**Kick-off: painting robot for booth shelves**

Our paint-line customers coat vehicle bodies in narrow spray booths. A floor-standing robot blocks the aisle, so they want a six-axis painting robot that stands on a shelf along the booth wall. Plan for 150 a year.

**Work**
- Reach is 2,825 mm from the first axis to the wrist centre. The wrist centre must also get at least 900 mm below the shelf top.
- The base sweeps at least 100° to each side.
- The tool weighs 15 kg. Its centre of gravity lies up to 100 mm ahead of the tool face and 30 mm off its axis.
- The tool must tilt at least 100° from the line of the arm's outer link, and turn at least 300° each way about its own axis.
- The three main axes reach 90°/s, and the three that aim the tool reach 400°/s.
- It returns to a taught point within 0.5 mm.

**Fits**
- Tool face: 116 mm pilot, six M6 and two 4 mm pins on a 102 mm circle.
- A 55 mm bundle of paint hoses runs to the tool inside the arm. Loose hoses drip on wet paint.
- Foot and cable entries stay within a 550 × 550 mm pad on the shelf. Parts above may overhang. The shelf is open from below for fastening.
- Total mass is at most 950 kg.

**Surroundings**
- The booth holds solvent vapour (Zone 1, IEC 60079). The arm collects overspray and is washed with thinner.
- The controller stands outside. It runs on three-phase 200 V at 5 kVA and limits the tool to 2 m/s. Compressed air is available at 0.6 MPa.
- If a main axis overruns at that tool speed, mechanical end stops must hold it.

Processes and suppliers are open.

# The design

## What the booth and the shelf demand

Three needs shape the arm: no spark in solvent vapour, hoses inside as far as the tool, and work below the robot's own foot.

The worst holding case is the arm stretched level. The tool's centre of gravity is up to 317 mm from the wrist centre. With estimated link masses, axis 2 must hold (140 × 0.45 + 95 × 1.07 + 25 × 1.95 + 15 × 2.4 + 15 × 2.70) × 9.81 ≈ 2,850 N m. Axis 3 must hold (95 × 0.13 + 25 × 1.0 + 15 × 1.45 + 15 × 1.76) × 9.81 ≈ 840 N m. At the wrist the tool gives at most 147 N × 0.317 m = 47 N m.

## Getting over the shelf's edge

The shoulder stands 440 mm ahead of axis 1 and 835 mm above the foot. The lower arm is 940 mm long. The forearm's axis runs 240 mm above the elbow, and the wrist centre is 1,425 mm ahead of it. Stretched out, that gives 440 + 940 + √(1,425² + 240²) = 2,825 mm. With the lower arm 30° below level and the forearm hanging, the wrist centre is at 835 − 470 − 1,425 = −1,060 mm.

| Choice | Taken | Alternative, and why it loses |
|---|---|---|
| Explosion protection | One purged room from pedestal to elbow | Flameproof motors: six housings, each with its own flame paths and entries, and the plugs still need protection |
| Axis 3 drive | Motor and reducer at the elbow | Parallelogram rod from the shoulder: over 160° of travel it comes within 10° of dead centre, where rod force rises 1/sin 10° = 5.8 times |
| Wrist motors | Behind the elbow, driving three concentric tubes | In the wrist: each drive is 198 mm long, beside a hose bore, and purge air and cables must cross two more joints |
| Wrist angle | Two bends of 60°, tilting to 120° | Two of 45° tilt only to 90° |
| Cables at axis 1 | Through a hollow reducer | An outside loop collects paint and limits the sweep |

## Torque and speed, axis by axis

| Axis | Must hold | Rated / peak, N m | Speed from motor and ratio |
|---|---|---|---|
| 1 | No gravity load | 2,900 / 7,400 | 3,000 rpm / 138.4 = 130°/s, used to 100 |
| 2 | 2,850 N m | 3,100 / 7,800 | 3,000 / 171 = 105°/s, used to 100 |
| 3 | 840 N m | 1,070 / 2,690 | 3,000 / 161 = 112°/s, used to 110 |
| 4, 5, 6 | Axis 4: 47 N m plus the wrist's own weight, about 10; axes 5 and 6 less | 62, 60, 57 / 107, 104, 100 | 6,000 / 61.8 = 582°/s, used to 450, 450, 550 |

Axes 1 to 3 turn on the main bearings inside their cycloidal reducers. The stretched arm tilts axis 1 with about 2,850 + 290 kg × 9.81 × 0.44 m = 4,100 N m, which must be confirmed against the bearing rating.

## A wrist with a hole through it

Each wrist motor drives a 20:1 planetary gearbox, a shaft, and a 22-tooth pinion on a 68-tooth wheel. The wheels sit on steel tubes of 80, 95 and 110 mm. The outer tube rolls the wrist. The middle one bends it through one pair of ring bevel gears, and the inner one turns the tool through two pairs. Welded stainless elbows with a 66 mm bore keep hoses off the gears.

The pinions are split, and four C-springs spread the halves with about 7.5 N m, so the spur gears need no setting. The bevel gears are lapped in pairs and shimmed to 0.04 mm. At rated torque the middle tube twists only about 0.0004 rad.

X-rings on hardened tracks close the three outer joints. They are FFKM because of the thinner.

## Castings that are also the enclosure

Pedestal, head, lower arm and elbow housing are hollow, so structure and purged room are one. With 8 mm walls, the lower arm sees under 7 MPa from the holding load 260 mm from the shoulder, so stiffness and casting set its size. Beyond the elbow, aluminium saves load on axes 2 and 3.

At 150 a year, sand moulds suit these cored shapes, and metal dies would not be repaid. The castings need draft, cored openings and raised faces for milling.

| Pieces | Material | Process |
|---|---|---|
| Pedestal, turning head | Cast iron | Sand cast, milled, pilots ground |
| Lower arm | Ductile iron | Sand cast, milled, pilots ground |
| Hood, caps, ducts, elbow housing, motor box, gear case, forearm, wrist bodies | Aluminium A356 | Sand cast, milled or turned |
| Flat covers | Aluminium 5052-H32 | Laser cut; large ones also milled |
| Cable tube, wrist mount, bend ring | Aluminium 6061-T6 | Turned |
| Motor plate; hose tube, shaft guards | Aluminium 6061-T6 | Laser cut and bored; sawn |
| Gears | 42CrMo4 | Turned, teeth hobbed or milled, hardened |
| Shafts, hubs, nuts, sleeves | C45 | Turned; seal tracks hardened and ground |
| Drive tubes | S355 | Drawn tube, ground, splined |
| Tool flange, seal tracks | Stainless 420 | Turned, hardened, ground |
| Flange ring; bore guards | Stainless 304 | Turned; mitred and welded |
| Scissors springs | Spring steel | Laser cut |
| Gaskets | FKM | Laser cut |

Motors, reducers, gearboxes, bearings, seals, couplings, Ex glands, purge valve and pressure switch are bought.

## Cables that never cross the wrist

The harness is a 39 mm bundle through axis 1, inside a guard tube of 102 mm bore, and twists between two clamps. A 25 mm bundle continues through side ducts on axes 2 and 3. Six rubber-lined clamps hold it. No cable crosses axes 4 to 6.

Purge air is led to the motor box and the shoulder cap and flows back to a valve in the pedestal. The two intrinsically safe circuits have their own gland, cable and connector.

## Building it, and opening it again

1. Pedestal, reducer 1, head, then motor 1 with its pinion.
2. Reducer 2, motor 2 and lower arm; then the elbow housing with its own drive.
3. Shafts from the rear; tubes, gear case and forearm from the front.
4. The wrist, built and shimmed on the bench, plugs onto three splines of staggered length and takes eleven screws.
5. The motor plate plugs in from behind through jaw couplings, so the wrist motors come off with the arm whole.
6. Ducts, harness and covers.

Paired holes across each joint take a gauge for setting zero.

## Checked against the brief

- **Volume, 150 a year:** suits the processes chosen; not costed.
- **Reach 2,825 mm:** met. **900 mm below the shelf:** met, 1,060.
- **Sweep 100°:** met, 120°.
- **Tool 15 kg:** not shown. Rated torques cover the estimated holding loads, but axes 2 and 4 have only about 8% in hand, before hoses, sleeve and seal drag. The sums must be redone with these and the model's masses; an axis that fails needs a larger drive. To be tested with weighed parts. At their full 3.82 N m the wrist motors would give 187 N m at axis 4, and each gearbox at least 187 / 3.09 = 61 N m, above its 44 N m rating and just over the coupling's 60 N m limit. The controller therefore limits these motors to 2.2 N m, so that no gearbox gives more than 2.2 × 20 = 44 N m. That leaves axis 4 with 107 − 57 = 50 N m for acceleration.
- **Tilt 100°, turn 300°:** met, 120° and 360°.
- **Speeds:** met by the drives for each axis alone, at least 100°/s for 90 and 450 for 400. But the tool face is never under 1.425 m from axis 3, so 2 m/s holds that axis alone to 80°/s; the buyer must say which limit governs. The inner tube turns by the sum of all three wrist motions, so its 582°/s limits combined moves.
- **0.5 mm repeatability:** to be tested. Bevel gears and spline leave 0.04/64 + 0.04/45 = 0.0015 rad at axis 5, or 0.16 mm at the flange centre, when load reverses. One arc-minute of lost motion, the usual catalogue limit for such main reducers, is 0.82 mm at full reach, so the approach to each point must be worked out before release. Above the spring preload the split pinions also give way.
- **Tool face:** met, 116 mm pilot, six M6 and two 4 mm pin holes on 102 mm. **Hoses:** missed between the shelf and the elbow, where they hang outside the arm. From behind the elbow to the tool they run inside, in a bore of at least 66 mm for the 55 mm bundle; drag through two 60° bends is to be tested. Inside the pedestal and lower arm a leak would put solvent into the purged room, so a closed, conductive sleeve, earthed and drained clear of the vehicle bodies, must enclose the bundle from the shelf to the hose tube. Its supports and its free length over axes 1 to 3 still have to be worked out. Does the buyer accept such a sleeve outside the arm in place of a run inside it?
- **Shelf pad:** met, 486 × 456 mm over the glands, screwed from below by eight M20.
- **Mass 950 kg:** met, 820.
- **Zone 1 and thinner:** purge, leakage and seals to be tested. The encoders' battery stays live without purge, so its circuit must be proved intrinsically safe or changed. Gaskets and the seals of axes 1 to 3 are FKM, which ketones and esters swell; the buyer must name the thinner. Air inlet and valve are rated 1.0 and 0.65 MPa for the 0.6 supplied; purge flow is still to be worked out.
- **5 kVA:** to be tested on a paint cycle. The motors total 11.3 kW, so they cannot all pull fully at once, and the controller must cap their sum.
- **End stops:** missed with the present buffers; the new ones are to be tested. At full reach, 2 m/s is 40°/s and an estimated 200 J, or some 100 kN once the rubber has given. The iron lugs have little beyond that. Such a blow can dent the lower arm at its front stop, so it must then be inspected. Longer energy-absorbing buffers must replace the rubber on axes 1 to 3, sized for the worst pose at 2 m/s, plus what motor and gravity add before the brakes grip, so that the force stays well below what the lugs can bear; they may cost some of the 20° of sweep in hand, but on axes 2 and 3 must leave the full reach and the 900 mm below the shelf. A runaway at 100°/s carries (100/40)² × 200 ≈ 1,250 J, which the stops do not absorb; brakes and controller must prevent it. The controller therefore has a safety-rated speed monitor, which cuts the motors' power and sets the brakes once the tool exceeds 2 m/s. How far the arm runs on before they grip is to be tested.

The elbow reducer's milled seat has only 0.04 mm of play, so every one is gauged.

I have not yet put the hose sleeve or the new buffers into the model below. Both hold up its release, and the sleeve also waits for the buyer's answer.

design.py (build123d, millimetres) builds the pieces and their assembly, and ends with product, the parts list, where each made piece names the folder of its shop programs. Its other words: bodies: what moves as one, the first standing still; joins: how the copies of a body hold; joints: a tree, each at 0 in the pose drawn; flexible: thin and springy; couples: gears, screws, belts and cables; cables: drawn only; order: each copy with the way it comes from, and how far; show: about six seconds of the product at work; stands: false if it is held, hung or bolted down; mounted: what a wall, door or bench holds; yearly: how many are made in a year; spec: the ratings, loads, sizes and flows of such a product; turn: leaves its place by turning; drives: what moves each axis; tools: tool points with their payload. Part 1 of 5:

FILE: design.py
"""Six-axis shelf-mounted painting robot with a hollow three-roll wrist: reach 2825 mm, payload 15 kg, 820 kg."""

from functools import cache
from itertools import pairwise
from math import acos, atan2, cos, degrees, hypot, pi, radians, sin, tan
from typing import NamedTuple

from build123d import *


# ---------------------------------------------------------------- the skeleton
# Each link is drawn with X forward, Y to the side of the cable ducts ("near") and Z up.
SHOULDER = (440, 835)  # axis 2, ahead of axis 1 and above the foot
LOWER_ARM = 940
ELBOW_RISE, FOREARM = 240, 1425  # axis 4 above axis 3; the wrist point ahead of axis 3
WRIST_ANGLE, WRIST_LINK, FLANGE_FACE = 60, 124, 124
LEAN, DIP = 39, 26

STAND = Rot(0, 0, 180)
LOWER = STAND * Pos(SHOULDER[0], 0, SHOULDER[1]) * Rot(0, -LEAN, 0)
UPPER = LOWER * Pos(0, 0, LOWER_ARM) * Rot(0, LEAN + DIP, 0)
AXIS4 = UPPER * Pos(FOREARM, 0, ELBOW_RISE) * Rot(0, 90, 0)  # Z along the forearm, from the wrist point
AXIS5 = AXIS4 * Rot(0, WRIST_ANGLE, 0)
AXIS6 = AXIS5 * Pos(0, 0, WRIST_LINK) * Rot(0, -WRIST_ANGLE, 0)

DRAFT = 1.5
LEAD_IN = 0.5  # chamfer at each seat and shoulder
EDGE, CAST_EDGE = 0.4, 1  # chamfer on an edge that a hand meets: between two cut faces, and toward a cast skin
PRINT = 40  # how far a cored opening runs on into the mould
GASKET, GASKET_GAP = 1.5, 1.2  # free and squeezed
PLAY, SHRINK_FIT, SNUG = 0.04, 0.06, 0.02  # on the diameter: a sliding fit, a shrink fit, and a light press (m5, N7)
MILLED_PLAY = 0.12  # on the diameter, where a pilot slides into a large seat that is milled
DOWEL_FLOAT, CLOCKING_PLAY = 1, 0.1  # each way along a dowel's slot; round a dowel that only clocks what a pilot centres
GLUE_GAP = 0.1  # on the diameter, where a tube is bonded into its seat
# Screws are of class 12.9. They, the ring nuts and the threaded ring go in with thread locker, which also seals
# Flanges that meet metal to metal get a film of liquid gasket
PITCH = {3: 0.5, 4: 0.7, 5: 0.8, 6: 1, 8: 1.25, 10: 1.5, 12: 1.75, 16: 2, 20: 2.5}
CLEARANCE = {3: 3.4, 4: 4.5, 5: 5.5, 6: 6.6, 8: 9, 10: 11, 12: 13.5, 16: 17.5}  # ISO 273
COUNTERBORE = {4: 8, 5: 10, 6: 11, 8: 15, 10: 18, 12: 20, 16: 26}  # for ISO 4762 heads


# ---------------------------------------------------------------- outlines and cast bodies
class Level(NamedTuple):
    """A flat place on a piece. Points are given in its plane."""
    plane: Plane
    way: int = 1

    def out(self, by):
        return Level(self.plane.offset(self.way * by), self.way)

    def back(self):
        return Level(self.plane, -self.way)

    def moved(self, place):
        return Level(Plane(place * self.plane.location), self.way)

    @property
    def normal(self):
        return self.plane.z_dir * self.way

    def at(self, spot=(0, 0)):
        """The place of a point, with Z toward the air."""
        return Plane(self.plane.from_local_coords(tuple(spot)), self.plane.x_dir, self.normal).location


def up(z): return Level(Plane.XY.offset(z))
def down(z): return up(z).back()
def far(y): return Level(Plane.XZ.offset(-y))
def near(y): return far(y).back()
def front(x): return Level(Plane.YZ.offset(x))
def rear(x): return front(x).back()


def facing(point, way):
    return Level(Plane(Vector(point), z_dir=Vector(way)))


def radial(r, angle, z, place=Location()):
    """On a round face about the Z of place."""
    return Level(Plane(place * Rot(0, 0, angle) * front(r).at((0, z))))


def about_y(r, angle, y, centre=(0, 0)):
    """On a round face about Y; the angle runs from X to Z."""
    return radial(r, -angle, y, near(0).at(centre))


def xyz(vector):
    return [round(c, 4) for c in Vector(vector)]


def polar(r, angle, centre=(0, 0)):
    return (centre[0] + r * cos(radians(angle)), centre[1] + r * sin(radians(angle)))


def circle_of(count, d, start=0, centre=(0, 0)):
    return [polar(d / 2, start + 360 * k / count, centre) for k in range(count)]


def grid(us, vs):
    return [(u, v) for u in us for v in vs]


def disc(r, centre=(0, 0)):
    """Outlines are lists of corner circles (u, v, radius), anticlockwise; a hollow corner's radius is negative."""
    return [(*centre, r)]


def inset(circles, by):
    return [(u, v, r - by) for u, v, r in circles]


def oblong(u0, u1, v0, v1, r, ridge_u=None, ridge_v=None):
    """A rounded rectangle. Where a mould parts across it, at u = ridge_u or v = ridge_v, its sides fall away from there."""
    corners = [(u1 - r, v0 + r), (u1 - r, v1 - r), (u0 + r, v1 - r), (u0 + r, v0 + r)]
    slope = tan(radians(DRAFT))
    if ridge_u is not None:
        a, b, c, d = [(u, v + way * slope * abs(u - ridge_u)) for (u, v), way in zip(corners, (1, -1, -1, 1))]
        corners = [a, b, (ridge_u, v1 - r), c, d, (ridge_u, v0 + r)]
    if ridge_v is not None:
        a, b, c, d = [(u + way * slope * abs(v - ridge_v), v) for (u, v), way in zip(corners, (-1, -1, 1, 1))]
        corners = [a, (u1 - r, ridge_v), b, c, (u0 + r, ridge_v), d]
    return [(u, v, r) for u, v in corners]


def arcs_of(circles):
    """Start, middle and end of each corner's arc; straight lines run between them."""
    normals = [degrees(atan2(b[1] - a[1], b[0] - a[0]) - acos((a[2] - b[2]) / hypot(b[0] - a[0], b[1] - a[1])))
               for a, b in pairwise([circles[-1], *circles, circles[0]])]
    turns = [(b - a) % 360 - 360 * (r < 0) for (a, b), (_, _, r) in zip(pairwise(normals), circles)]
    return [[polar(r, start + turn * k / 2, (u, v)) for k in range(3)] for (u, v, r), start, turn in zip(circles, normals, turns)]


def outline(level, circles):
    if len(circles) == 1:
        return level.plane * Wire.make_circle(circles[0][2]).moved(Pos(*circles[0][:2]))
    arcs = arcs_of(circles)
    return level.plane * Wire([edge for a, b in pairwise([*arcs, arcs[0]])
                               for edge in (Edge.make_three_point_arc(*a), Edge.make_line(a[2], b[0]))])


def stack(level, *layers, edge=(0, 0)):
    """A solid through outlines at (height, circles) over a level; edge rounds its first and last face."""
    solid = Solid.make_loft([outline(level.out(h), circles) for h, circles in layers], ruled=True)
    for r, (h, _) in zip(edge, (layers[0], layers[-1])):
        if r:
            end = level.out(h).plane
            solid = solid.fillet(r, [e for e in solid.edges() if all(abs(end.to_local_coords(e @ t).Z) < 1e-3 for t in (0, 0.5))])
    return solid


def prism(level, circles, height):
    return Solid.extrude(Face(outline(level, circles)), level.normal * height)


def boss(level, circles, height, edge=0, draft=DRAFT):
    return stack(level, (0, circles), (height, inset(circles, height * tan(radians(draft)))), edge=(0, edge))


def pillow(level, circles, below, above, edge):
    """A body that is drawn from the mould both ways from its level."""
    slope = tan(radians(DRAFT))
    return stack(level, (-below, inset(circles, below * slope)), (0, circles), (above, inset(circles, above * slope)), edge=(edge, edge))


def roof(level, pull, parting, ridge, span=600):
    """All that lies within ridge of a level at the mould's parting, and less by the draft on both sides of it."""
    across = pull.cross(level.normal)
    base = level.plane.origin + pull * (parting - level.plane.origin.dot(pull)) - across * 2 * span
    eaves = ridge - span * tan(radians(1.2))
    points = [base + pull * p + level.normal * h for p, h in ((-span, -60), (span, -60), (span, eaves), (0, ridge), (-span, eaves))]
    return Solid.extrude(Face(Wire.make_polygon(points)), across * 4 * span)


def flange(level, circles, thick, pull, parting=0):
    """A flange that stands across the parting: flat in front, drafted behind."""
    return (prism(level, circles, -thick - 1) & roof(level.back(), Vector(pull), parting, thick)).solid()


def spun(points, place=Location()):
    """A solid of revolution about Z from (diameter, z) points."""
    return Solid.revolve(Face(Wire.make_polygon([(d / 2, 0, z) for d, z in points])), 360, Axis.Z).moved(place)


def rod(level, d, length, spot=(0, 0)):
    return Solid.make_cylinder(d / 2, length).moved(level.at(spot))


def elbow_loft(*circles):
    """A smooth bend through circles about Y, each given by its two ends (x, z) in the plane of the bend."""
    wires = []
    for (x0, z0), (x1, z1) in circles:
        plane = Plane(((x0 + x1) / 2, 0, (z0 + z1) / 2), (x0 - x1, 0, z0 - z1), (z1 - z0, 0, x0 - x1))
        wires.append(Wire.make_circle(hypot(x1 - x0, z1 - z0) / 2, plane))
    return Solid.make_loft(wires)


def united(first, *others, less=()):
    with BuildPart() as body:
        add(first)
        for other in others:
            add(other)
        for other in less:
            add(other, mode=Mode.SUBTRACT)
    return body.part


X, Y, Z = (1, 0, 0), (0, 1, 0), (0, 0, 1)


# ---------------------------------------------------------------- machined features
class Facing(NamedTuple):
    """A face of a casting that is milled flat, inside rim and over width from it (0: all over)."""
    level: Level
    rim: list
    width: float = 0

    def solids(self):
        return []

    def edge(self):
        return EdgeBreak(self.level, self.rim, CAST_EDGE)


class Bore(NamedTuple):
    """A round recess. keep: a spigot that stays in it; cored: what is open already; over: what stands above the level."""
    level: Level
    d: float
    depth: float
    spots: tuple = ((0, 0),)
    keep: float = 0
    cored: float = 0
    fit: bool = False
    over: float = 0
    ground: bool = False  # an H7 seat in iron that is too large for the boring head

    def solids(self):
        lead, top = 2 * LEAD_IN * self.fit, self.over + 0.01
        if self.keep:
            points = [(self.keep, -self.depth), (self.d, -self.depth), (self.d, top), (self.keep - lead, top)]
            points += [(self.keep - lead, 0), (self.keep, -LEAD_IN)] * self.fit
        else:
            points = [(0, -self.depth), (self.d, -self.depth)] + [(self.d, -LEAD_IN), (self.d + lead, 0)] * self.fit
            points += [(self.d + lead, top), (0, top)]
        return [spun(points, self.level.at(spot)) for spot in self.spots]


class Pocket(NamedTuple):
    level: Level
    rim: list
    depth: float

    def solids(self):
        return [prism(self.level.out(0.01), self.rim, -self.depth - 0.01)]


class Slot(NamedTuple):
    """mouth: the width at its second end, if it flares; fit: its flanks locate a pin."""
    level: Level
    ends: tuple
    width: float
    depth: float
    mouth: float = 0
    fit: bool = False

    @property
    def rim(self):
        return [(*end, width / 2) for end, width in zip(self.ends, (self.width, self.mouth or self.width))]

    def solids(self):
        return [prism(self.level.out(0.01), self.rim, -self.depth - 0.01)]


class Chamfer(NamedTuple):
    """The lead-in of a seat that is bored from its other end."""
    level: Level
    d: float
    spots: tuple = ((0, 0),)
    keep: float = 0

    def solids(self):
        cone = [(0, -2 * LEAD_IN), (self.d - 2 * LEAD_IN, -2 * LEAD_IN), (self.d + 2 * LEAD_IN, 0), (self.d + 2 * LEAD_IN, 0.01), (0, 0.01)]
        return [spun(cone, self.level.at(spot)) for spot in self.spots]


class EdgeBreak(NamedTuple):
    """A chamfer round the rim of a flat face. It runs on for as much again, outside the rim."""
    level: Level
    rim: list
    size: float = EDGE

    def solids(self):
        size, over = self.size, self.level.out(self.size)
        cone = stack(self.level, (-3 * size, inset(self.rim, -2 * size)), (2 * size, inset(self.rim, 3 * size)))
        return (prism(over, inset(self.rim, -size), -4 * size) - cone).solids()


class Thread(NamedTuple):
    """A fine thread about the Z of its level, cut on the lathe; it runs out into a relief."""
    level: Level
    d: float
    length: float
    male: bool
    relief: float = 2
    pitch: float = 1

    @property
    def floor(self):
        return self.d - 1.6 * self.pitch if self.male else self.d + 0.4

    @property
    def minor(self):
        return round(self.d - (1.227 if self.male else 1.083) * self.pitch, 2)

    def solids(self):
        mouth, z0, z1 = self.d + (0.5 if self.male else -0.5), -self.length - self.relief, -self.length
        return [spun([(self.floor, z0), (mouth, z0), (mouth, z1), (self.floor, z1)], self.level.at())] if self.relief else []

    def threads(self):
        return [{"male": self.male, "d": self.d, "pitch": self.pitch, "from": xyz(self.level.at().position), "to": xyz(self.level.out(-self.length).at().position)}]


class Groove(NamedTuple):
    """It is turned into a spigot d about the Z of its level."""
    level: Level
    d: float
    floor: float
    start: float
    end: float

    def solids(self):
        return [spun([(self.floor, -self.end), (self.d + 0.5, -self.end), (self.d + 0.5, -self.start), (self.floor, -self.start)], self.level.at())]


def around(cut, count):
    """A feature, repeated evenly about Z."""
    return [cut._replace(level=cut.level.moved(Rot(0, 0, 360 * k / count))) for k in range(count)]


class Hole(NamedTuple):
    """Drilled depth deep, to the lips of a 118 degree point; with a pitch, tapped d over thread."""
    level: Level
    spots: list
    d: float
    depth: float
    pitch: float = 0
    thread: float = 0
    reamed: bool = False

    @property
    def drill(self):
        return round(self.d - self.pitch + 0.001, 1) if self.pitch else self.d

    def solids(self):
        points = [(0, 0.01), (self.d, 0.01)] + [(self.d, -self.thread), (self.drill, -self.thread)] * bool(self.pitch)
        points += [(self.drill, -self.depth), (0, -self.depth - 0.3 * self.drill)]
        return [spun(points, self.level.at(spot)) for spot in self.spots]

    def threads(self):
        return [{"male": False, "d": self.d, "pitch": self.pitch, "from": xyz(self.level.at(spot).position),
                 "to": xyz(self.level.out(-self.thread).at(spot).position)} for spot in self.spots if self.pitch]


def tapped(level, spots, d, thread, pitch=None):
    pitch = pitch or PITCH[d]
    return Hole(level, spots, d, thread + 2 * pitch, pitch, thread)


class Dowels(NamedTuple):
    """ISO 2338 pins, half in each piece: tight in the one under level, sliding in the one that lies on it."""
    level: Level
    spots: list
    d: int
    length: int

    def tight(self):
        return Hole(self.level, self.spots, self.d, self.length / 2 + 2, reamed=True)

    def sliding(self, play=SNUG):
        return Hole(self.level.back(), self.spots, self.d + play, self.length / 2 + 2, reamed=True)

    def hole_and_slot(self):
        """For two pins far apart: the first slides into a hole, the second into a slot that points at it and takes up the error in their distance."""
        hole, (first, second) = self.sliding(), map(Vector, self.spots)
        ends = [tuple(second + (first - second).normalized() * way * DOWEL_FLOAT)[:2] for way in (-1, 1)]
        return [hole._replace(spots=self.spots[:1]), Slot(hole.level, ends, hole.d, hole.depth, fit=True)]

    def moved(self, place):
        return self._replace(level=self.level.moved(place))


def home_hole(level):
    """Each joint has two, one on either side. A gauge with two pins drops into both only at the joint's zero."""
    return Hole(level, [(0, 0)], 4, 5, reamed=True)


def lifting_thread(level, spots, d):
    """For swivel hoist rings, which are taken off in service."""
    return tapped(level, spots, d, round(1.7 * d))


class Bolts(NamedTuple):
    """ISO 4762 screws. level: the tapped face; grip: from there to the heads."""
    level: Level
    spots: list
    size: int
    grip: float
    length: int

    @property
    def heads(self):
        return self.level.out(self.grip)

    def tapped(self, through=0):
        return tapped(self.level, self.spots, self.size, (through or round(self.length - self.grip)) + 2 * PITCH[self.size])

    def clear(self):
        return Hole(self.heads, self.spots, CLEARANCE[self.size], self.grip + 0.5)

    def seats(self, depth, d=None):
        return Bore(self.heads.out(depth), d or COUNTERBORE[self.size], depth, self.spots)

    def moved(self, place):
        return self._replace(level=self.level.moved(place))

    def within(self, place):
        return self.moved(place.inverse())


def machine(cuts):
    """Takes machined features from the piece that is being built."""
    for cut in cuts:
        if solids := cut.solids():
            add(solids, mode=Mode.SUBTRACT)


class Seam(NamedTuple):
    """Where a cover lies on its gasket: the face's rim, the opening in it and the screws."""
    rim: list
    opening: list
    bolts: Bolts

    @property
    def level(self):
        return self.bolts.level

    @property
    def cover(self):
        return self.level.out(GASKET_GAP)

    def mouth(self, wall):
        """The cored opening, from inside the wall to its print."""
        return boss(self.level.out(-wall), inset(self.opening, -wall * tan(radians(DRAFT))), wall + PRINT)


def round_the(circles, count):
    """Evenly spaced points along an outline."""
    wire = outline(up(0), circles)
    return [(round((wire @ ((k + 0.5) / count)).X, 1), round((wire @ ((k + 0.5) / count)).Y, 1)) for k in range(count)]


def seam(level, rim, width, spots, size, cover, length, opening=None):
    """spots: the screws, or how many stand evenly round the rim; cover: its thickness under their heads."""
    spots = round_the(inset(rim, width / 2), spots) if isinstance(spots, int) else spots
    return Seam(rim, opening or inset(rim, width), Bolts(level, spots, size, GASKET_GAP + cover, length))


SPOT_FACE = 2


class Lid(NamedTuple):
    """A cast cover: a flange on its seam, and a crown that rises from the outline foot to the outline top."""
    seam: Seam
    foot: list
    top: list
    height: float
    edge: float
    wall: float = 6
    spot_face: float = SPOT_FACE
    band: float = 30  # width of the faced rim

    def crown(self, wall, *layers):
        return stack(self.seam.cover, *layers, edge=(0, self.edge - wall))

    def skin(self):
        thick = self.seam.bolts.grip - GASKET_GAP + self.spot_face
        return united(boss(self.seam.cover, self.seam.rim, thick, 2), self.crown(0, (thick - 1, self.foot), (self.height, self.top)))

    def room(self):
        return self.crown(self.wall, (0, inset(self.foot, self.wall)), (self.seam.bolts.grip, inset(self.foot, self.wall + 0.5)),
                          (self.height - self.wall, inset(self.top, self.wall + 1)))

    def cuts(self):
        bolts = self.seam.bolts
        seats = [bolts.seats(self.spot_face, COUNTERBORE[bolts.size] + 1)] * bool(self.spot_face)
        return [Facing(self.seam.cover.back(), self.seam.rim, self.band), *seats, bolts.clear()]


def casting(skin, room, cuts):
    with BuildPart() as piece:
        add(skin)
        add(room, mode=Mode.SUBTRACT)
        machine(cuts)
    return piece.part


def flat(level, rim, thick, holes=(), windows=(), cuts=()):
    """A piece cut from sheet. holes: (diameter, spots)."""
    with BuildPart() as piece:
        with BuildSketch(level.plane):
            add(Face(outline(up(0), rim)))
            for window in windows:
                add(Face(outline(up(0), window)), mode=Mode.SUBTRACT)
            for d, spots in holes:
                with Locations(*spots):
                    Circle(d / 2, mode=Mode.SUBTRACT)
        extrude(amount=thick, dir=level.normal)
        machine(cuts)
    return piece.part


def gasket(joint):
    return flat(joint.level, joint.rim, GASKET, [(CLEARANCE[joint.bolts.size], joint.bolts.spots)], [joint.opening])


def cover_plate(joint, cuts=()):
    return flat(joint.cover, joint.rim, joint.bolts.grip - GASKET_GAP, [(CLEARANCE[joint.bolts.size], joint.bolts.spots)], cuts=cuts)


def cover_edges(joint):
    """Both edges of a plate that is too large to be tumbled."""
    return [EdgeBreak(level, joint.rim) for level in (joint.bolts.heads, joint.cover.back())]


class Turned(NamedTuple):
    """A piece for the lathe: outside and inside as (diameter, z) with z rising; grooves as (from diameter, to diameter, z0, z1)."""
    outside: list
    inside: list = ()
    grooves: list = ()

    def section(self):
        """The half section, outside first, with a lead-in on every square edge."""
        inside = self.inside or [(0, self.outside[0][1]), (0, self.outside[-1][1])]
        corners = [Vector(d / 2, z) for d, z in [*self.outside, *inside[::-1]]]
        corners = [b for a, b in pairwise([corners[-1], *corners]) if (a - b).length > 1e-6]
        points = []
        for a, b, c in zip([corners[-1], *corners], corners, [*corners[1:], corners[0]]):
            square = (b - a).normalized().cross((c - b).normalized()).Z > 0.999 and b.X > 0
            ends = [b + (p - b).normalized() * LEAD_IN for p in (a, c)] if square else [b]
            points += [(round(2 * p.X, 3), round(p.Y, 3)) for p in ends]
        return points


def steps(z, *lands):
    """(diameter, z) points of a stepped shaft or bore that starts at z, from (diameter, z at which it ends)."""
    starts = [z, *(end for _, end in lands)]
    return [point for (d, end), start in zip(lands, starts) for point in ((d, start), (d, end))]


def turned(blank, cuts=(), less=()):
    with BuildPart() as piece:
        with BuildSketch(Plane.XZ):
            Polygon(*[(d / 2, z) for d, z in blank.section()], align=None)
            for d0, d1, z0, z1 in blank.grooves:
                with Locations(((d0 + d1) / 4, (z0 + z1) / 2)):
                    Rectangle(abs(d1 - d0) / 2, z1 - z0, mode=Mode.SUBTRACT)
        revolve(axis=Axis.Z)
        if less:
            add(less, mode=Mode.SUBTRACT)
        machine(cuts)
    return piece.part


class Keyway(NamedTuple):
    """DIN 6885 keyway in a hub, on +X."""
    bore: float
    z0: float
    z1: float

    @property
    def width(self):
        return KEYS[self.bore][0]

    @property
    def reach(self):
        return self.bore / 2 + KEYS[self.bore][1] - KEYS[self.bore][2] + 0.3

    def solids(self):
        return [Solid.make_box(self.reach, self.width, self.z1 - self.z0, Plane((0, -self.width / 2, self.z0)))]


class LowKeys(NamedTuple):
    """DIN 6885-3 keys, evenly round a shaft about Z; the first lies on +Y. seat: their depth in the shaft."""
    width: int
    height: int
    length: int
    seat: float
    count: int

    def places(self, shaft, start):
        return [Rot(0, 0, 90 + 360 * k / self.count) * Pos(shaft / 2 - self.seat, 0, start) for k in range(self.count)]

    def seats(self, shaft, start, place=Location()):
        ends = ((0, start + self.width / 2), (0, start + self.length - self.width / 2))
        return [Slot(cut.level.moved(place), *cut[1:]) for cut in around(Slot(near(shaft / 2), ends, self.width - SNUG, self.seat), self.count)]


class KeywayPair(NamedTuple):
    """Two keyways in a hub, on +Y and -Y."""
    keys: LowKeys
    bore: float
    z0: float
    z1: float

    @property
    def size(self):
        return self.keys.width + SNUG, round(self.bore + 2 * (self.keys.height - self.keys.seat) + 0.4, 1)

    def solids(self):
        return [Solid.make_box(*self.size, self.z1 - self.z0, Plane((-self.size[0] / 2, -self.size[1] / 2, self.z0)))]

    def relief(self, z0, z1):
        """The groove in which the slotting tool runs out."""
        return (self.bore, self.size[1] + 0.6, z0, z1)


KEYS = {14: (5, 5, 3), 20: (6, 6, 3.5), 24: (8, 7, 4), 35: (10, 8, 5)}  # shaft: width, height, depth of the seat
PRESSURE_ANGLE = 20


def involute(r, pitch_r, angle=PRESSURE_ANGLE):
    """How far, in radians, a flank has wound from the pitch circle to the radius r."""
    roll = [acos(min(pitch_r * cos(radians(angle)) / q, 1)) for q in (r, pitch_r)]
    return tan(roll[0]) - roll[0] - tan(roll[1]) + roll[1]


class Teeth(NamedTuple):
    """Hobbed involute teeth about Z, one of them on +X."""
    module: float
    count: int
    z0: float
    z1: float
    backlash: float = 0.1
    angle: float = PRESSURE_ANGLE

    @property
    def tip(self):
        return self.module * (self.count + 2)

    @property
    def root(self):
        return self.module * (self.count - 2.5)

    def solids(self):
        r = self.module * self.count / 2
        root, base, top = self.root / 2, r * cos(radians(self.angle)), self.tip / 2 + 0.2
        radii = [max(root, base), r, top]
        halves = [degrees((pi * self.module / 2 + self.backlash) / (2 * r) + involute(q, r, self.angle)) for q in radii]
        left, right = ([polar(q, way * a) for q, a in zip(radii, halves)] for way in (1, -1))
        floor = [polar(root, halves[0]), (root, 0), polar(root, -halves[0])]
        edges = [Edge.make_three_point_arc(*points) for points in (left, right, floor)] + [Edge.make_line(left[2], right[2])]
        if base > root:
            edges += [Edge.make_line(floor[0], left[0]), Edge.make_line(floor[2], right[0])]
        gap = Solid.extrude(Face(Wire(edges)), (0, 0, self.z1 - self.z0))
        return [gap.moved(Pos(0, 0, self.z0) * Rot(0, 0, 360 * (k + 0.5) / self.count)) for k in range(self.count)]


class Bevel(NamedTuple):
    """Straight stub teeth of a ring bevel gear for the wrist's angle: apex at the origin, a gap a quarter of a pitch past +X."""
    module: float
    count: int
    face: float
    backlash: float = 0.02

    @property
    def angles(self):
        return [360 * (k + 0.25) / self.count for k in range(self.count)]

    @property
    def cone(self):
        return self.module * self.count / 2 / sin(radians(WRIST_ANGLE))

    def point(self, along, high):
        """(diameter, z) of a point so far along the pitch line and so high above it."""
        a = radians(WRIST_ANGLE)
        return (round(2 * (along * sin(a) + high * cos(a)), 3), round(along * cos(a) - high * sin(a), 3))

    def flank(self, high):
        """Half the gap's width at the large end."""
        r = self.module * self.count / 2 / cos(radians(WRIST_ANGLE))
        return (r + high) * ((pi * self.module / 2 + self.backlash) / (2 * r) + involute(r + high, r))

    def on_flank(self, high, way):
        """A point of the gap on +X, at the large end."""
        d, z = self.point(self.cone, high)
        return Vector(*polar(d / 2, way * degrees(2 * self.flank(high) / d)), z)

    def blank(self, back):
        """The turned cones: front of the bore, small tip, large tip, and the back cone down to back."""
        small = 1 - self.face / self.cone
        return [self.point(self.cone - self.face, -1.25 * self.module * small), self.point(self.cone - self.face, 0.8 * self.module * small),
                self.point(self.cone, 0.8 * self.module), self.point(self.cone, -back)]

    def solids(self):
        wires = []
        for size in (1 - (self.face + 1) / self.cone, 1 + 1 / self.cone):
            left, right = ([self.on_flank(h, way) * size for h in (-self.module, 0, self.module)] for way in (1, -1))
            wires.append(Wire([Edge.make_three_point_arc(*left), Edge.make_line(left[2], right[2]),
                               Edge.make_three_point_arc(*right[::-1]), Edge.make_line(right[0], left[0])]))
        gap = Solid.make_loft(wires, ruled=True)
        return [gap.moved(Rot(0, 0, angle)) for angle in self.angles]


# ---------------------------------------------------------------- bought units, to their catalogue sizes
# The two large motors have shorter shafts than the standard ones, and the reducers' carriers one circle of screws
class Servo(NamedTuple):
    """Flange face at z = 0, shaft toward +Z."""
    square: float
    flange: float
    pilot: float
    circle: float
    screw: int
    screw_length: int
    shaft: float
    shaft_length: float
    d: float
    stator: float
    brake: float
    encoder: float
    plug: float

    def bolts(self):
        return Bolts(down(0), circle_of(4, self.circle, 45), self.screw, self.flange, self.screw_length)

    def shaft_end(self):
        """The tapped centre hole, DIN 332."""
        return tapped(up(self.shaft_length), [(0, 0)], *((DRAW_BOLT, 18) if self.shaft > 20 else (5, 10)))

    def sockets(self):
        """Where the power and the encoder cable leave, both toward +Z."""
        return [(self.d / 2 + self.plug / 2 + 1, way * self.plug * 0.6, z)
                for way, z in ((1, -self.stator - 4), (-1, -self.stator - self.brake - 4))]


MAIN_SERVO = Servo(180, 18, 114.3, 200, 12, 35, 35, 58, 174, 150, 60, 40, 26)
ELBOW_SERVO = Servo(130, 12, 110, 145, 8, 25, 24, 45, 126, 120, 55, 35, 20)
WRIST_SERVO = Servo(60, 6, 50, 70, 5, 14, 14, 30, 58, 70, 34, 24, 12)
SERVO_PILOT, DRAW_BOLT = 3, 8


@cache
def make_stator(m):
    with BuildPart() as case:
        with BuildSketch():
            RectangleRounded(m.square, m.square, m.square / 10)
        extrude(amount=-m.flange)
        add(spun([(0, -m.stator), (m.d, -m.stator), (m.d, 0), (m.pilot - PLAY, 0), (m.pilot - PLAY, SERVO_PILOT), (0, SERVO_PILOT)]))
        bore = steps(-m.stator, (m.shaft + 0.1, m.flange - m.stator), (0.6 * m.d + 1, -m.flange), (m.shaft + 0.1, SERVO_PILOT))
        add(spun([(0, -m.stator), *bore, (0, SERVO_PILOT)]), mode=Mode.SUBTRACT)
        machine([m.bolts().clear()])
    return case.part


def key_on(shaft, z0, z1):
    """DIN 6885 A key on +X."""
    width, height, seat = KEYS[shaft]
    return prism(front(shaft / 2 - seat), [(0, z0 + width / 2, width / 2), (0, z1 - width / 2, width / 2)], height)


@cache
def make_rotor(m):
    tail = -m.stator - m.brake - m.encoder / 2
    lands = steps(tail, (m.shaft, m.flange - m.stator + 0.2), (0.6 * m.d, -m.flange - 0.2), (m.shaft, m.shaft_length - 1))
    return united(spun([(0, tail), *lands, (m.shaft - 2, m.shaft_length), (0, m.shaft_length)]), key_on(m.shaft, 8, m.shaft_length - 3), less=m.shaft_end().solids())


def servo_section(m, top, length, d, socket, bore):
    with BuildPart() as section:
        add(stack(down(top), (0, disc(d / 2)), (length, disc(d / 2)), edge=(0, 2)))
        with Locations((socket[0] - m.plug / 2, socket[1], socket[2])):
            Box(2 * m.plug, m.plug, min(length - 8, 1.4 * m.plug), align=(Align.CENTER, Align.CENTER, Align.MAX))
        add(rod(down(top), m.shaft + 1, bore), mode=Mode.SUBTRACT)
    return section.part


@cache
def make_brake(m):
    return servo_section(m, -m.stator, m.brake, m.d, m.sockets()[0], m.brake)


@cache
def make_encoder(m):
    return servo_section(m, -m.stator - m.brake, m.encoder, 0.88 * m.d, m.sockets()[1], m.encoder / 2 + 1)


class Reducer(NamedTuple):
    """Cycloidal reducer with its main bearings: mounting face at z = 0, the carrier's face at z = length."""
    flange: float
    thick: float
    pilot: float
    body: float
    carrier: float
    length: float
    bore: float
    case_bolts: Bolts
    carrier_bolts: Bolts

    def split(self, gap):
        """The line between case and carrier."""
        return steps(-REDUCER_PILOT, (self.carrier - 40 + gap, 10 - gap / 2), (self.carrier + 4 + gap, self.length - 25 + gap / 2),
                     (self.carrier - PLAY + gap, self.length - 12))


REDUCER_PILOT = 8
TURN_REDUCER = Reducer(440, 30, 380, 384, 360, 101, 138, Bolts(up(0), circle_of(16, 412, 11.25), 12, 30, 50),
                       Bolts(up(101), [polar(155, 25 * k) for k in range(-5, 6)], 16, 68, 90))
SHOULDER_REDUCER = Reducer(325, 30, 270, 276, 245, 125, 56, Bolts(up(0), circle_of(16, 300, 11.25), 12, 30, 50),
                           Bolts(up(125), circle_of(12, 196, 15), 16, 30, 50))
ELBOW_REDUCER = Reducer(244, 18, 196, 200, 182, 92, 42, Bolts(up(0), circle_of(12, 222, 15), 10, 18, 35),
                        Bolts(up(92), circle_of(10, 128), 12, 26, 45))


def make_reducer_case(r):
    outside = steps(-REDUCER_PILOT, (r.pilot - PLAY, 0), (r.flange, r.thick), (r.body, r.length - 12))
    return turned(Turned(outside, r.split(0.1)), [r.case_bolts.clear()])


def make_reducer_carrier(r):
    outside = [*r.split(0)[:-1], (r.carrier - PLAY, r.length)]
    inside = steps(-REDUCER_PILOT, (r.bore, r.length - 40), (r.bore + 8, r.length - 24), (r.bore, r.length))
    return turned(Turned(outside, inside), [r.carrier_bolts.tapped()])


def draw_bolt(r, m, wall):
    """Holds the input gear on the motor's shaft, whose flange lies wall behind the reducer."""
    grip = r.length - 26 + wall - m.shaft_length
    return Bolts(up(m.shaft_length - wall), [(0, 0)], DRAW_BOLT, grip, round(grip + 12, -1))


def make_input_gear(r, m, wall):
    start, end = 6 - wall, m.shaft_length - wall
    outside = steps(start, (r.bore - 1, end + 10), (0.6 * r.bore, r.length - 41), (r.bore - 1, r.length - 26))
    return turned(Turned(outside, steps(start, (m.shaft + PLAY, end), (CLEARANCE[DRAW_BOLT], r.length - 26))), [Keyway(m.shaft, start, end)])


CENTRE_GEAR_SEAT, SLEEVE_BORE, SLEEVE_PILOT = 110, 116, 126
CENTRE_GEAR_BOLTS = Bolts(up(CENTRE_GEAR_SEAT), circle_of(6, 146), 6, 14, 20)


@cache
def make_input_sleeve():
    r = TURN_REDUCER
    outside = steps(20, (r.bore - 0.1, r.length - 39.8), (r.bore + 7, r.length - 24.2), (r.bore - 0.1, r.length + 1), (160, CENTRE_GEAR_SEAT),
                    (SLEEVE_PILOT - PLAY, CENTRE_GEAR_SEAT + 5))
    return turned(Turned(outside, steps(20, (SLEEVE_BORE, CENTRE_GEAR_SEAT + 5))), [CENTRE_GEAR_BOLTS.tapped()])


# Planetary gearbox, size 60: output face at z = 0, its shaft toward +Z.
GEARBOX_LENGTH, GEARBOX_PILOT, GEARBOX_SHAFT, GEARBOX_STUB = 70, 40, 14, 30
PLATE = 10
GEARBOX_BOLTS = Bolts(up(0), circle_of(4, 52, 45), 5, PLATE, 16)
GEARBOX_MOTOR_BOLTS = WRIST_SERVO.bolts().moved(Pos(0, 0, -GEARBOX_LENGTH))


@cache
def make_gearbox_case():
    with BuildPart() as case:
        with BuildSketch(Plane.XY.offset(-GEARBOX_LENGTH)):
            RectangleRounded(WRIST_SERVO.square, WRIST_SERVO.square, 6)
        extrude(amount=14)
        add(spun([(0, -GEARBOX_LENGTH), *steps(-GEARBOX_LENGTH, (60, 0), (GEARBOX_PILOT - PLAY, 3)), (0, 3)]))
        bore = steps(-GEARBOX_LENGTH, (WRIST_SERVO.pilot, 4 - GEARBOX_LENGTH), (30, -35), (36.1, -14), (GEARBOX_SHAFT + 0.1, 3))
        add(spun([(0, -GEARBOX_LENGTH), *bore, (0, 3)]), mode=Mode.SUBTRACT)
        machine([GEARBOX_BOLTS.tapped(), GEARBOX_MOTOR_BOLTS.tapped()])
    return case.part


@cache
def make_gearbox_output():
    return united(turned(Turned(steps(-34.8, (36, -14.2), (GEARBOX_SHAFT, GEARBOX_STUB)))), key_on(GEARBOX_SHAFT, 9, GEARBOX_STUB - 2))


@cache
def make_gearbox_input():
    start, end = 5 - GEARBOX_LENGTH, WRIST_SERVO.shaft_length - GEARBOX_LENGTH
    inside = [(WRIST_SERVO.shaft - 0.02, start), (WRIST_SERVO.shaft - 0.02, end), (0, end), (0, -35.5)]
    return turned(Turned(steps(start, (28, -35.5)), inside), [Keyway(WRIST_SERVO.shaft, start, end)])


BEARINGS = {  # bore, outside, width, grams
    "6002-2Z": (15, 32, 9, 30), "6004-2RS": (20, 42, 12, 68), "61816-2RS": (80, 100, 10, 150), "61819-2RS": (95, 120, 13, 290), "61822-2RS": (110, 140, 16, 490),
    "K09008": (90, 106, 8, 100), "K11008": (110, 126, 8, 120), "RA9008": (90, 106, 8, 120), "RA13008": (130, 146, 8, 170), "RA14008U": (140, 156, 8, 190)}


@cache
def make_ring(size, outer):
    """One ring of a bearing; the balls or rollers are drawn as a ridge on the inner one."""
    bore, d, width, _ = BEARINGS[size]
    land, race, gap = bore + (d - bore) * (0.66 if outer else 0.34), bore + (d - bore) * 0.8, 0.04 * outer
    line = steps(0, (land, 0.25 * width - gap), (race + gap, 0.75 * width + gap), (land, width))
    back, lead = (d, -2 * LEAD_IN) if outer else (bore, 2 * LEAD_IN)
    return spun([*line, (back + lead, width), (back, width - LEAD_IN), (back, LEAD_IN), (back + lead, 0)])


@cache
def make_lip_seal(shaft, d, width, dust_lip=False):
    """DIN 3760 A or AS, with its lip drawn 0.5 into the shaft. It opens toward +Z."""
    back = [(shaft + 5, 2), (shaft - 0.3, 0.6), (shaft + 1, 0)] if dust_lip else [(shaft + 3, 0)]
    return spun([*back, (d, 0), (d, width), (d - 4, width), (d - 4, 3), (shaft + 6 + dust_lip, 3), (shaft + 4, width - 2), (shaft - 1, width - 3)])


CORD, GROOVE_WIDTH, GROOVE_DEPTH = 2.62, 3.2, 2.35  # X-ring in a groove for rotary use: 10 % squeeze, 77 % full


@cache
def make_x_ring(shaft):
    with BuildPart() as ring:
        with BuildSketch(Plane.XZ):
            with Locations((shaft / 2 + GROOVE_DEPTH / 2, 0)):
                RectangleRounded(CORD, CORD, CORD / 5)
                with PolarLocations(0.7 * CORD, 4):
                    Circle(0.3 * CORD, mode=Mode.SUBTRACT)
        revolve(axis=Axis.Z)
    return ring.part


def hexagon(across, z0, z1):
    return Solid.extrude(Face(Wire.make_polygon([(*p, z0) for p in circle_of(6, across / cos(radians(30)))])), (0, 0, z1 - z0))


SOCKET_HEADS = {3: (5.5, 2.5), 4: (7, 3), 5: (8.5, 4), 6: (10, 5), 8: (13, 6), 10: (16, 8), 12: (18, 10), 16: (24, 14)}  # head, key


@cache
def make_screw(size, length):
    head, key = SOCKET_HEADS[size]
    return united(spun([(0, -length), *steps(-length, (size, 0), (head, 0.9 * size)), (head - 0.2 * size, size), (0, size)]),
                  less=[hexagon(key, 0.45 * size, size)])


@cache
def make_set_screw(size, length):
    return united(rod(down(0), size, length), less=[hexagon(size / 2, -size / 2, 0)])


DOG_SCREW, DOG_POINT = 8, (5.5, 4)  # ISO 4028; diameter and length of the point


@cache
def make_dog_screw(length):
    return united(make_set_screw(DOG_SCREW, length - DOG_POINT[1]), rod(down(DOG_POINT[1] - length), *DOG_POINT))


@cache
def make_washer():
    return spun([(6.4, 0), (12, 0), (12, 1.6), (6.4, 1.6)])


@cache
def make_pin(d, length):
    return turned(Turned(steps(0, (d, length))))


@cache
def make_key(shaft, length):
    return key_on(shaft, 0, length)


@cache
def make_low_key(keys):
    """It lies along Z, on x = 0."""
    return prism(front(0), [(0, z, keys.width / 2) for z in (keys.width / 2, keys.length - keys.width / 2)], keys.height)


class Stud(NamedTuple):
    d: float
    pitch: float
    length: float
    lands: tuple
    across: float = 0

    def hole(self, level, spots):
        return tapped(level, spots, self.d, self.length + 2 * self.pitch, self.pitch)

    def threads(self):
        return [{"male": True, "d": self.d, "pitch": self.pitch, "from": [0, 0, 0], "to": [0, 0, -self.length]}]


@cache
def make_stud(s):
    body = spun([(0, -s.length), *steps(-s.length, (s.d, 0), *s.lands), (0, s.lands[-1][1])])
    return united(body, hexagon(s.across, 0, 6)) if s.across else body


class Buffer(NamedTuple):
    """A rubber bush round the head of a screw: the rubber takes a bump, and the head is the solid stop behind it. The screw is."""
    d: float
    height: float
    screw: int
    length: int
    spot_face: float = 0

    def bolts(self, level, spot=(0, 0)):
        return Bolts(level.out(-self.spot_face), [spot], self.screw, 0, self.length)


@cache
def make_bush(d, height, core):
    """Its bore is drawn 0.5 into the core that it grips."""
    return united(stack(up(0), (0, disc(d / 2)), (height, disc(d / 2)), edge=(0, 2)), less=[rod(up(0), core - 1, height)])


def make_buffer(b):
    return make_bush(b.d, b.height, SOCKET_HEADS[b.screw][0])


SMALL_BUFFER, MEDIUM_BUFFER = Buffer(28, 22, 12, 20, SPOT_FACE), Buffer(36, 28, 16, 20)
GREASE_PLUG, OUTLET_PLUG = Stud(8, 1, 8, ()), Stud(12, 1.5, 10, ())  # DIN 906, flush
NIPPLE = Stud(10, 1, 7, ((11, 6), (5, 11), (6.5, 15)), 12)  # DIN 71412 A


def grease_hole(level, depth, fitting=GREASE_PLUG):
    return tapped(level, [(0, 0)], fitting.d, fitting.length + 3 * fitting.pitch, fitting.pitch)._replace(depth=depth)


@cache
def make_nipple_cap():
    """It is drawn 0.2 into the nipple's head."""
    (head, top), start = NIPPLE.lands[-1], NIPPLE.lands[0][1] + 1
    return united(stack(up(start), (0, disc(7)), (top - start + 2, disc(6.5)), edge=(0, 2)), less=[rod(up(start), head - 0.4, top - start)])


# Each main reducer has a nipple on one side of its gears and an outlet plug on the other, both outside the purged room; the plug is taken out to change the grease
AIR_INLET = Stud(16, 1.5, 14, ((18, 6), (15, 22)), 19)
MASTER_VALVE = Stud(20, 1.5, 9, ((24, 8), (48, 50), (34, 75)), 30)
PRESSURE_SWITCH = Stud(10, 1, 9, ((14, 8), (32, 45)), 19)
# Each harness clamp has two halves, which two screws draw together on a slit rubber liner. The liner is drawn 1 into the packed bundle all round
ARM_BUNDLE, TRUNK_BUNDLE = 25, 39  # the clamps above and below axis 1 hold all the cables
LINER, LINER_GRIP, CLAMP_WALL, CLAMP_WIDTH = 5, 1, 4, 20
CLAMP_HEIGHT, TRUNK_HEIGHT, CLAMP_PAD = 42, 46, 8  # of the bundle over a clamp's seat; of the boss under that
CLAMP_POST, TRUNK_POST = (Stud(d, PITCH[d], length, ((post, height - bundle / 2 - LINER - 1),))
                          for d, length, post, height, bundle in ((6, 10, 16, CLAMP_HEIGHT, ARM_BUNDLE), (8, 12, 18, TRUNK_HEIGHT, TRUNK_BUNDLE)))
DECK_CLAMP_RISE, DECK_CLAMP_BOLTS = 35, Bolts(up(0), grid((100,), (-13, 13)), 6, 4, 16)


def liner_d(bundle):
    return bundle + 2 * (LINER - LINER_GRIP)


def clamp_ring(bundle):
    """About Z, with its two screws in it; their heads lie toward -X."""
    bore, ear = liner_d(bundle), liner_d(bundle) / 2 + CLAMP_WALL + 5
    with BuildPart() as ring:
        with BuildSketch():
            Circle(bore / 2 + CLAMP_WALL)
            RectangleRounded(14, 2 * ear + 12, 2)
            Circle(bore / 2, mode=Mode.SUBTRACT)
            Rectangle(1.5, 4 * ear, mode=Mode.SUBTRACT)
        extrude(amount=CLAMP_WIDTH / 2, both=True)
        add([make_screw(5, 14).moved(rear(-7).at((y, 0))) for y in (-ear, ear)])
    return ring.part


@cache
def make_liner(bundle):
    slit = Solid.make_box(bundle, 0.5, CLAMP_WIDTH, Plane((-bundle, -0.25, -CLAMP_WIDTH / 2)))
    return united(tube(liner_d(bundle), LINER, (-CLAMP_WIDTH / 2, CLAMP_WIDTH / 2)), less=[slit])


def on_post(height):
    return Pos(0, 0, height) * Rot(0, 90, 0)


@cache
def make_harness_clamp(bundle, height, post):
    return united(make_stud(post), clamp_ring(bundle).moved(on_post(height)))


DECK_RING_AT = Pos(0, 0, DECK_CLAMP_RISE) * Rot(0, 0, 180)


@cache
def make_deck_clamp():
    """The same ring about Z, on a cranked foot."""
    thick, start = DECK_CLAMP_BOLTS.grip, liner_d(TRUNK_BUNDLE) / 2 + 1
    with BuildPart() as foot:
        with BuildSketch(Plane.XZ):
            Polygon((80, 0), (114, 0), (114, thick), (80 + thick, thick), (80 + thick, DECK_CLAMP_RISE + thick), (start, DECK_CLAMP_RISE + thick),
                    (start, DECK_CLAMP_RISE), (80, DECK_CLAMP_RISE), align=None)
        extrude(amount=22, both=True)
        add(clamp_ring(TRUNK_BUNDLE).moved(DECK_RING_AT))
        machine([DECK_CLAMP_BOLTS.clear()])
    return foot.part


def clamp_pad(level, spot, sunk=4):
    """level: the seat on it; sunk: how far it reaches into its wall."""
    return boss(level.out(SPOT_FACE - CLAMP_PAD - sunk), disc(15, spot), CLAMP_PAD + sunk, 2)


def clamp_cuts(level, spot):
    return [Bore(level.out(SPOT_FACE), 34, SPOT_FACE, [spot]), CLAMP_POST.hole(level, [spot])]


POWER_GLAND, SIGNAL_GLAND, SAFE_GLAND = (  # each with the cable in it
    Stud(40, 1.5, 20, ((48, 6), (44, 50)), 50), Stud(25, 1.5, 20, ((30, 6), (28, 36)), 32), Stud(16, 1.5, 20, ((20, 6), (19, 28)), 22))


@cache
def make_lock_nut(gland):
    return united(hexagon(gland.across, 0, 6), less=[rod(up(0), gland.d, 6)])


# ---------------------------------------------------------------- pedestal and axis 1
BOX_TOP, TABLE_R, TABLE_TOP, SEAL_LAND, SEAL_SPIGOT = 376, 280, 436, 428, 500
BOX_FOOT, BOX_HEAD = oblong(-334, 50, -208, 208, 22), oblong(-334, 88, -218, 218, 22)
BOX_WALL, BOX_FLOOR = 12, 40
NOSE, NOSE_DROP = [(238, -122, 44), (92, 0, 200), (238, 122, 44), (0, 122, 44), (0, -122, 44)], 130
STOP_LUGS, STOP_LUG, STOP_AT = (-28, 28), oblong(281, 313, -32, 32, 4), (297, 455)
# The controller holds the tool to 2 m/s, so a stop meets some 200 J at full reach. Past the rubber, a lug with its buttress and the head's dog take it with little in hand, so longer energy-absorbing buffers must still replace the rubber.
BUTTRESS = ((0, 289, 15, 122), (90, 286, 102, 120))  # at its foot and at its top: height, X of its front, and its two ends in Y
COVE = ((312, 80), (338, 86), (360, 102), (BOX_TOP + 1, 140))  # under the table, the box's front sweeps forward: Z, X
GUARD_TUBE_D, GUARD_TUBE_WALL, GUARD_TUBE_SPAN = 110, 4, (407, 603)
TURN_AT = Pos(0, 0, TABLE_TOP)
BACK_SEAM = seam(rear(-345), oblong(-243, 243, 0, 415, 30, ridge_v=BOX_TOP), 0,
                 [(way * (229.5 - (BOX_TOP - z) / 38), z) for way in (1, -1) for z in range(45, 400, 57)] + grid((-120, 0, 120), (22, 400)),
                 8, 10, 30, opening=oblong(-185, 185, 55, 345, 30))
FOOT_HOLES = tapped(down(0), grid((-280, -185, -90, 5), (-172, 172)), 20, 26)
FOOT_DOWELS = Hole(down(0), [(-232, 172), (-42, -172)], 16, 24, reamed=True)  # for two pins in the shelf
TRUNK_CLAMP = rear(TRUNK_HEIGHT), (0, 215)  # on axis 1
HOME_1 = 270  # the angle of the home holes
TURN_INLET_ANGLE, TURN_INLET_Z = 292.5, 413  # between two of the case's screws, into a pocket under the reducer
TURN_INLET = radial(TABLE_R - 0.7, TURN_INLET_ANGLE, TURN_INLET_Z)
SIDE_LEAN = (BOX_HEAD[1][1] - BOX_FOOT[1][1]) / BOX_TOP
PEDESTAL_SIDE = Level(Plane((0, BOX_FOOT[1][1] + BOX_FOOT[1][2], 0), (-1, 0, 0), (0, 1, -SIDE_LEAN)))
RATING_PLATES = {"Rating plate": ((100, 40), (206, 232)), "Approval plate": ((55, 50), (183.5, 174))}  # size, middle
STOP_FACES = [Level(Plane(Rot(0, 0, angle) * facing((STOP_AT[0], way * (32 - (STOP_AT[1] - BOX_TOP) * tan(radians(DRAFT))), STOP_AT[1]),
                                                    (0, way, tan(radians(DRAFT)))).at())) for angle, way in zip(STOP_LUGS, (-1, 1))]
EARTH_RECESS = Pocket(BACK_SEAM.level, oblong(57, 87, 24, 70, 11), 10)  # inside the gasket
EARTH_BOLT = Bolts(BACK_SEAM.level.out(-EARTH_RECESS.depth), [(72, 33)], 6, 1.6, 12)
STOP_SEATS = [SMALL_BUFFER.bolts(face).seats(SMALL_BUFFER.spot_face) for face in STOP_FACES]  # under the buffers
PEDESTAL_CUTS = [
    Facing(down(0), BOX_FOOT), Facing(BACK_SEAM.level, BACK_SEAM.rim, 76), Facing(up(TABLE_TOP), disc(SEAL_SPIGOT / 2 + 3), 70),
    Bore(up(SEAL_LAND + 2), 2 * TABLE_R + 2, 2, keep=SEAL_SPIGOT, over=TABLE_TOP - SEAL_LAND + 2),
    Bore(up(TABLE_TOP), TURN_REDUCER.pilot, REDUCER_PILOT + 1, cored=80, fit=True, over=3, ground=True),
    Bore(up(TABLE_TOP - REDUCER_PILOT - 1), GUARD_TUBE_D, TABLE_TOP - REDUCER_PILOT - 1 - GUARD_TUBE_SPAN[0], cored=80, fit=True),
    TURN_REDUCER.case_bolts.moved(TURN_AT).tapped(), BACK_SEAM.bolts.tapped(24), FOOT_HOLES, FOOT_DOWELS, EARTH_RECESS, EARTH_BOLT.tapped(),
    *STOP_SEATS, *(SMALL_BUFFER.bolts(face).tapped() for face in STOP_FACES), TRUNK_POST.hole(TRUNK_CLAMP[0], [TRUNK_CLAMP[1]]), home_hole(radial(TABLE_R - 1, HOME_1, 416)),
    Bore(up(TABLE_TOP - REDUCER_PILOT - 1), 30, 15, [polar(168, TURN_INLET_ANGLE)]), grease_hole(TURN_INLET, 104, NIPPLE)]


def buttress(way):
    """It slopes from a stop lug to the table's rim, clear of the head's skirt."""
    layers = [(h, oblong(x - 40, x, *sorted((way * a, way * b)), 4)) for h, x, a, b in BUTTRESS]
    skirt = spun([(0, SEAL_LAND - 4), (2 * TABLE_R + 3, SEAL_LAND - 4), (2 * TABLE_R + 7, SEAL_LAND + 50), (0, SEAL_LAND + 50)])
    return united(stack(up(BOX_TOP), *layers), less=[skirt])

def cove():
    sides = [BOX_FOOT[1][1] + BOX_FOOT[1][2] + SIDE_LEAN * z - 0.3 for z, _ in COVE]
    return Solid.make_loft([outline(up(z), oblong(0, x, -side, side, BOX_FOOT[1][2])) for (z, x), side in zip(COVE, sides)])


@cache
def pedestal_skin():
    with BuildPart() as skin:
        add(stack(up(0), (0, BOX_FOOT), (BOX_TOP, BOX_HEAD), (BOX_TOP + 10, inset(BOX_HEAD, 0.3)), edge=(0, 8)))
        add(boss(down(BOX_TOP), NOSE, NOSE_DROP, 30, 4))
        add(boss(up(BOX_TOP), disc(TABLE_R), SEAL_LAND + 2 - BOX_TOP))
        add(boss(up(SEAL_LAND), disc(SEAL_SPIGOT / 2 + 3), TABLE_TOP - SEAL_LAND))
        add(flange(BACK_SEAM.level, BACK_SEAM.rim, 23, Z, BOX_TOP))
        for angle in STOP_LUGS:
            add(boss(up(BOX_TOP), STOP_LUG, 95, 1.5).moved(Rot(0, 0, angle)))
            add(boss(up(BOX_TOP), oblong(265, 295, -28, 28, 4), 48).moved(Rot(0, 0, angle)))
        add([buttress(1), buttress(-1)])
        add(cove())
        add(boss(up(BOX_TOP), oblong(-252, -222, 175, 205, 8), 46, 3))
    return skin.part


@cache
def pedestal_room():
    rise = BOX_FLOOR / BOX_TOP
    floor = [(a[0] + (b[0] - a[0]) * rise, a[1] + (b[1] - a[1]) * rise, a[2] - BOX_WALL) for a, b in zip(BOX_FOOT, BOX_HEAD)]
    with BuildPart() as room:
        add(stack(up(0), (BOX_FLOOR, floor), (BOX_TOP - 4, inset(BOX_HEAD, BOX_WALL)), edge=(5, 5)))
        add(boss(down(BOX_FLOOR + 10), oblong(-300, 25, -135, 135, 20), 34, 8))
        add(stack(down(BOX_TOP - 10), (0, inset(NOSE, BOX_WALL + 1)), (NOSE_DROP - 10 - BOX_WALL, inset(NOSE, BOX_WALL + 9)), edge=(5, 16)))
        add(boss(up(BOX_TOP - 30), [(48, -178, 20), (48, 178, 20), (-110, 98, 100), (-110, -98, 100)], 54, 8))
        add(boss(up(BOX_TOP - 30), [(200, -110, 36), (80, 0, 178), (200, 110, 36), (0, 110, 36), (0, -110, 36)], 52, 8))
        add(boss(up(BOX_TOP), disc(46), TABLE_TOP - BOX_TOP + PRINT))
        add(BACK_SEAM.mouth(35))
        add(boss(TRUNK_CLAMP[0].out(-22), disc(18, TRUNK_CLAMP[1]), 22, 2), mode=Mode.SUBTRACT)
    return room.part


@cache
def make_pedestal():
    return casting(pedestal_skin(), pedestal_room(), PEDESTAL_CUTS)


@cache
def make_label(size):
    return flat(up(0), oblong(-size[0] / 2, size[0] / 2, -size[1] / 2, size[1] / 2, 3), 0.8)


@cache
def make_back_gasket():
    return gasket(BACK_SEAM)


# Inside the back cover: terminal box, battery board and purge parts
BACK_INSIDE, BACK_OUTSIDE = BACK_SEAM.cover.back(), BACK_SEAM.bolts.heads
TRAY, TRAY_WALL, TRAY_SHEET, LUG = (-177, 43, 80, 320), 45, 1.5, 5.5
TRAY_FLOOR = BACK_INSIDE.out(TRAY_SHEET)
BLOCK_SIZE, BLOCK_HOLES, BLOCKS_AT = (190, 50, 26), 178, ((-67, 268), (-67, 200))  # the sockets for power and for signals
PLUG_SIZE, PLUG_AT = (126, 46, 30), -18  # the harness's plug on each
BLOCK_BOLTS = Bolts(BACK_INSIDE, [(y + way * BLOCK_HOLES / 2, z) for y, z in BLOCKS_AT for way in (-1, 1)], 4, TRAY_SHEET + LUG, 12)
BATTERY_SIZE, BATTERY_HOLES, BATTERY_AT = (80, 36, 22), 68, (-124, 125)
BATTERY_BOLTS = Bolts(BACK_INSIDE, [(BATTERY_AT[0] + way * BATTERY_HOLES / 2, BATTERY_AT[1]) for way in (-1, 1)], 4, TRAY_SHEET + LUG, 12)
BOARD_SIZE, BOARD_THICK, BOARD_AT = (70, 50), 1.6, (-17, 130)
BOARD_HOLES, BOARD_PLUGS = grid((-30, 30), (-20, 20)), {"J1": (-18, 8), "J2": (18, 8), "J3": (-18, -8)}
SPACERS_AT = [(BOARD_AT[0] + u, BOARD_AT[1] + v) for u, v in BOARD_HOLES]
SPACER = Stud(3, 0.5, 6, ((5, 10),), 5.5)
# The two intrinsically safe circuits have a light blue gland, cable and connector of their own, outside the terminal box and over 50 from every other terminal (IEC 60079-14)
SAFE_SIZE, SAFE_HOLES, SAFE_AT, SAFE_PLUG_SIZE, SAFE_PLUG_AT = (70, 24, 20), 58, (100, 105), (24, 20, 20), -10  # it stands upright
SAFE_BOLTS = Bolts(BACK_INSIDE, [(SAFE_AT[0], SAFE_AT[1] + way * SAFE_HOLES / 2) for way in (-1, 1)], 4, LUG, 10)
GLANDS = {POWER_GLAND: (153, 313), SIGNAL_GLAND: (100, 240), SAFE_GLAND: (115, 165)}  # each over six of its cable's diameters from its socket
BACK_FITTINGS = {AIR_INLET: [(162, 240), (162, 200)], MASTER_VALVE: [(152, 92)], PRESSURE_SWITCH: [(162, 150)]}
BACK_COVER_HOLES = [(CLEARANCE[8], BACK_SEAM.bolts.spots), *((gland.d + 0.5, [spot]) for gland, spot in GLANDS.items())]
BACK_COVER_CUTS = [*(tapped(BACK_INSIDE, spots, s.d, 13, s.pitch) for s, spots in BACK_FITTINGS.items()),
                   BLOCK_BOLTS.tapped(), SAFE_BOLTS.tapped(), BATTERY_BOLTS.tapped(), SPACER.hole(BACK_INSIDE, SPACERS_AT), *cover_edges(BACK_SEAM)]
TRAY_HOLES = [(CLEARANCE[4], BLOCK_BOLTS.spots + BATTERY_BOLTS.spots), (CLEARANCE[3], SPACERS_AT)]


@cache
def make_back_cover():
    return flat(BACK_SEAM.cover, BACK_SEAM.rim, BACK_SEAM.bolts.grip - GASKET_GAP, BACK_COVER_HOLES, cuts=BACK_COVER_CUTS)


@cache
def make_terminal_box():
    """Its floor lies on z = 0; the walls are bent up from the four sides of TRAY."""
    u0, u1, v0, v1 = TRAY
    t = TRAY_SHEET
    with BuildPart() as box:
        for plane, a, b, length in ((Plane.XZ.offset(-v1), u0, u1, v1 - v0), (Plane.YZ.offset(u0), v0, v1, u1 - u0)):
            with BuildSketch(plane):
                with Locations(((a + b) / 2, TRAY_WALL)):
                    RectangleRounded(b - a + 4 * t, 2 * TRAY_WALL, 2 * t)
                    RectangleRounded(b - a + 2 * t, 2 * TRAY_WALL - 2 * t, t, mode=Mode.SUBTRACT)
                    Rectangle(2 * (b - a), 2 * TRAY_WALL, align=(Align.CENTER, Align.MIN), mode=Mode.SUBTRACT)
            extrude(amount=length, dir=plane.z_dir)
        machine([Hole(up(t), spots, d, t + 1) for d, spots in TRAY_HOLES])
    return box.part


@cache
def make_block(size, holes):
    """A bought block with a screw lug at each end."""
    with BuildPart() as block:
        Box(size[0], size[1], LUG, align=(Align.CENTER, Align.CENTER, Align.MIN))
        Box(holes - 12, size[1], size[2], align=(Align.CENTER, Align.CENTER, Align.MIN))
        machine([Hole(up(LUG), [(-holes / 2, 0), (holes / 2, 0)], CLEARANCE[4], LUG + 1)])
    return block.part


@cache
def make_plug(size, along, height):
    with BuildPart() as plug_body:
        with BuildSketch(Plane.XY.offset(height)):
            with Locations((along, 0)):
                RectangleRounded(*size[:2], 4)
        extrude(amount=size[2])
    return plug_body.part


@cache
def make_battery_board():
    return flat(up(0), oblong(-BOARD_SIZE[0] / 2, BOARD_SIZE[0] / 2, -BOARD_SIZE[1] / 2, BOARD_SIZE[1] / 2, 2), BOARD_THICK, [(3.2, BOARD_HOLES)])


SPACER_HOLE = tapped(up(SPACER.lands[0][1]), [(0, 0)], 3, 6)


@cache
def make_spacer():
    return united(make_stud(SPACER), less=SPACER_HOLE.solids())


@cache
def make_face_seal():
    """V-ring on the table's spigot; it is drawn 1 into the spigot, and its lip 0.5 into the head."""
    return spun([(SEAL_SPIGOT - 2, 0), (SEAL_SPIGOT + 22, 0), (SEAL_SPIGOT + 18, 4), (SEAL_SPIGOT + 10, 5), (SEAL_SPIGOT + 34, 9),
                 (SEAL_SPIGOT + 32, 10.5), (SEAL_SPIGOT - 2, 7)])


GUARD_TUBE = Turned(steps(GUARD_TUBE_SPAN[0], (GUARD_TUBE_D - GLUE_GAP, GUARD_TUBE_SPAN[1])),
                    steps(GUARD_TUBE_SPAN[0], (GUARD_TUBE_D - 2 * GUARD_TUBE_WALL, GUARD_TUBE_SPAN[1])))


@cache
def make_guard_tube():
    return turned(GUARD_TUBE)


# The first stage of axis 1
CENTRE_TEETH, TURN_PINION_TEETH = Teeth(2.5, 96, CENTRE_GEAR_SEAT, CENTRE_GEAR_SEAT + 22), Teeth(2.5, 24, 36, 60)
TURN_MOTOR_X = -CENTRE_TEETH.module * (CENTRE_TEETH.count + TURN_PINION_TEETH.count) / 2
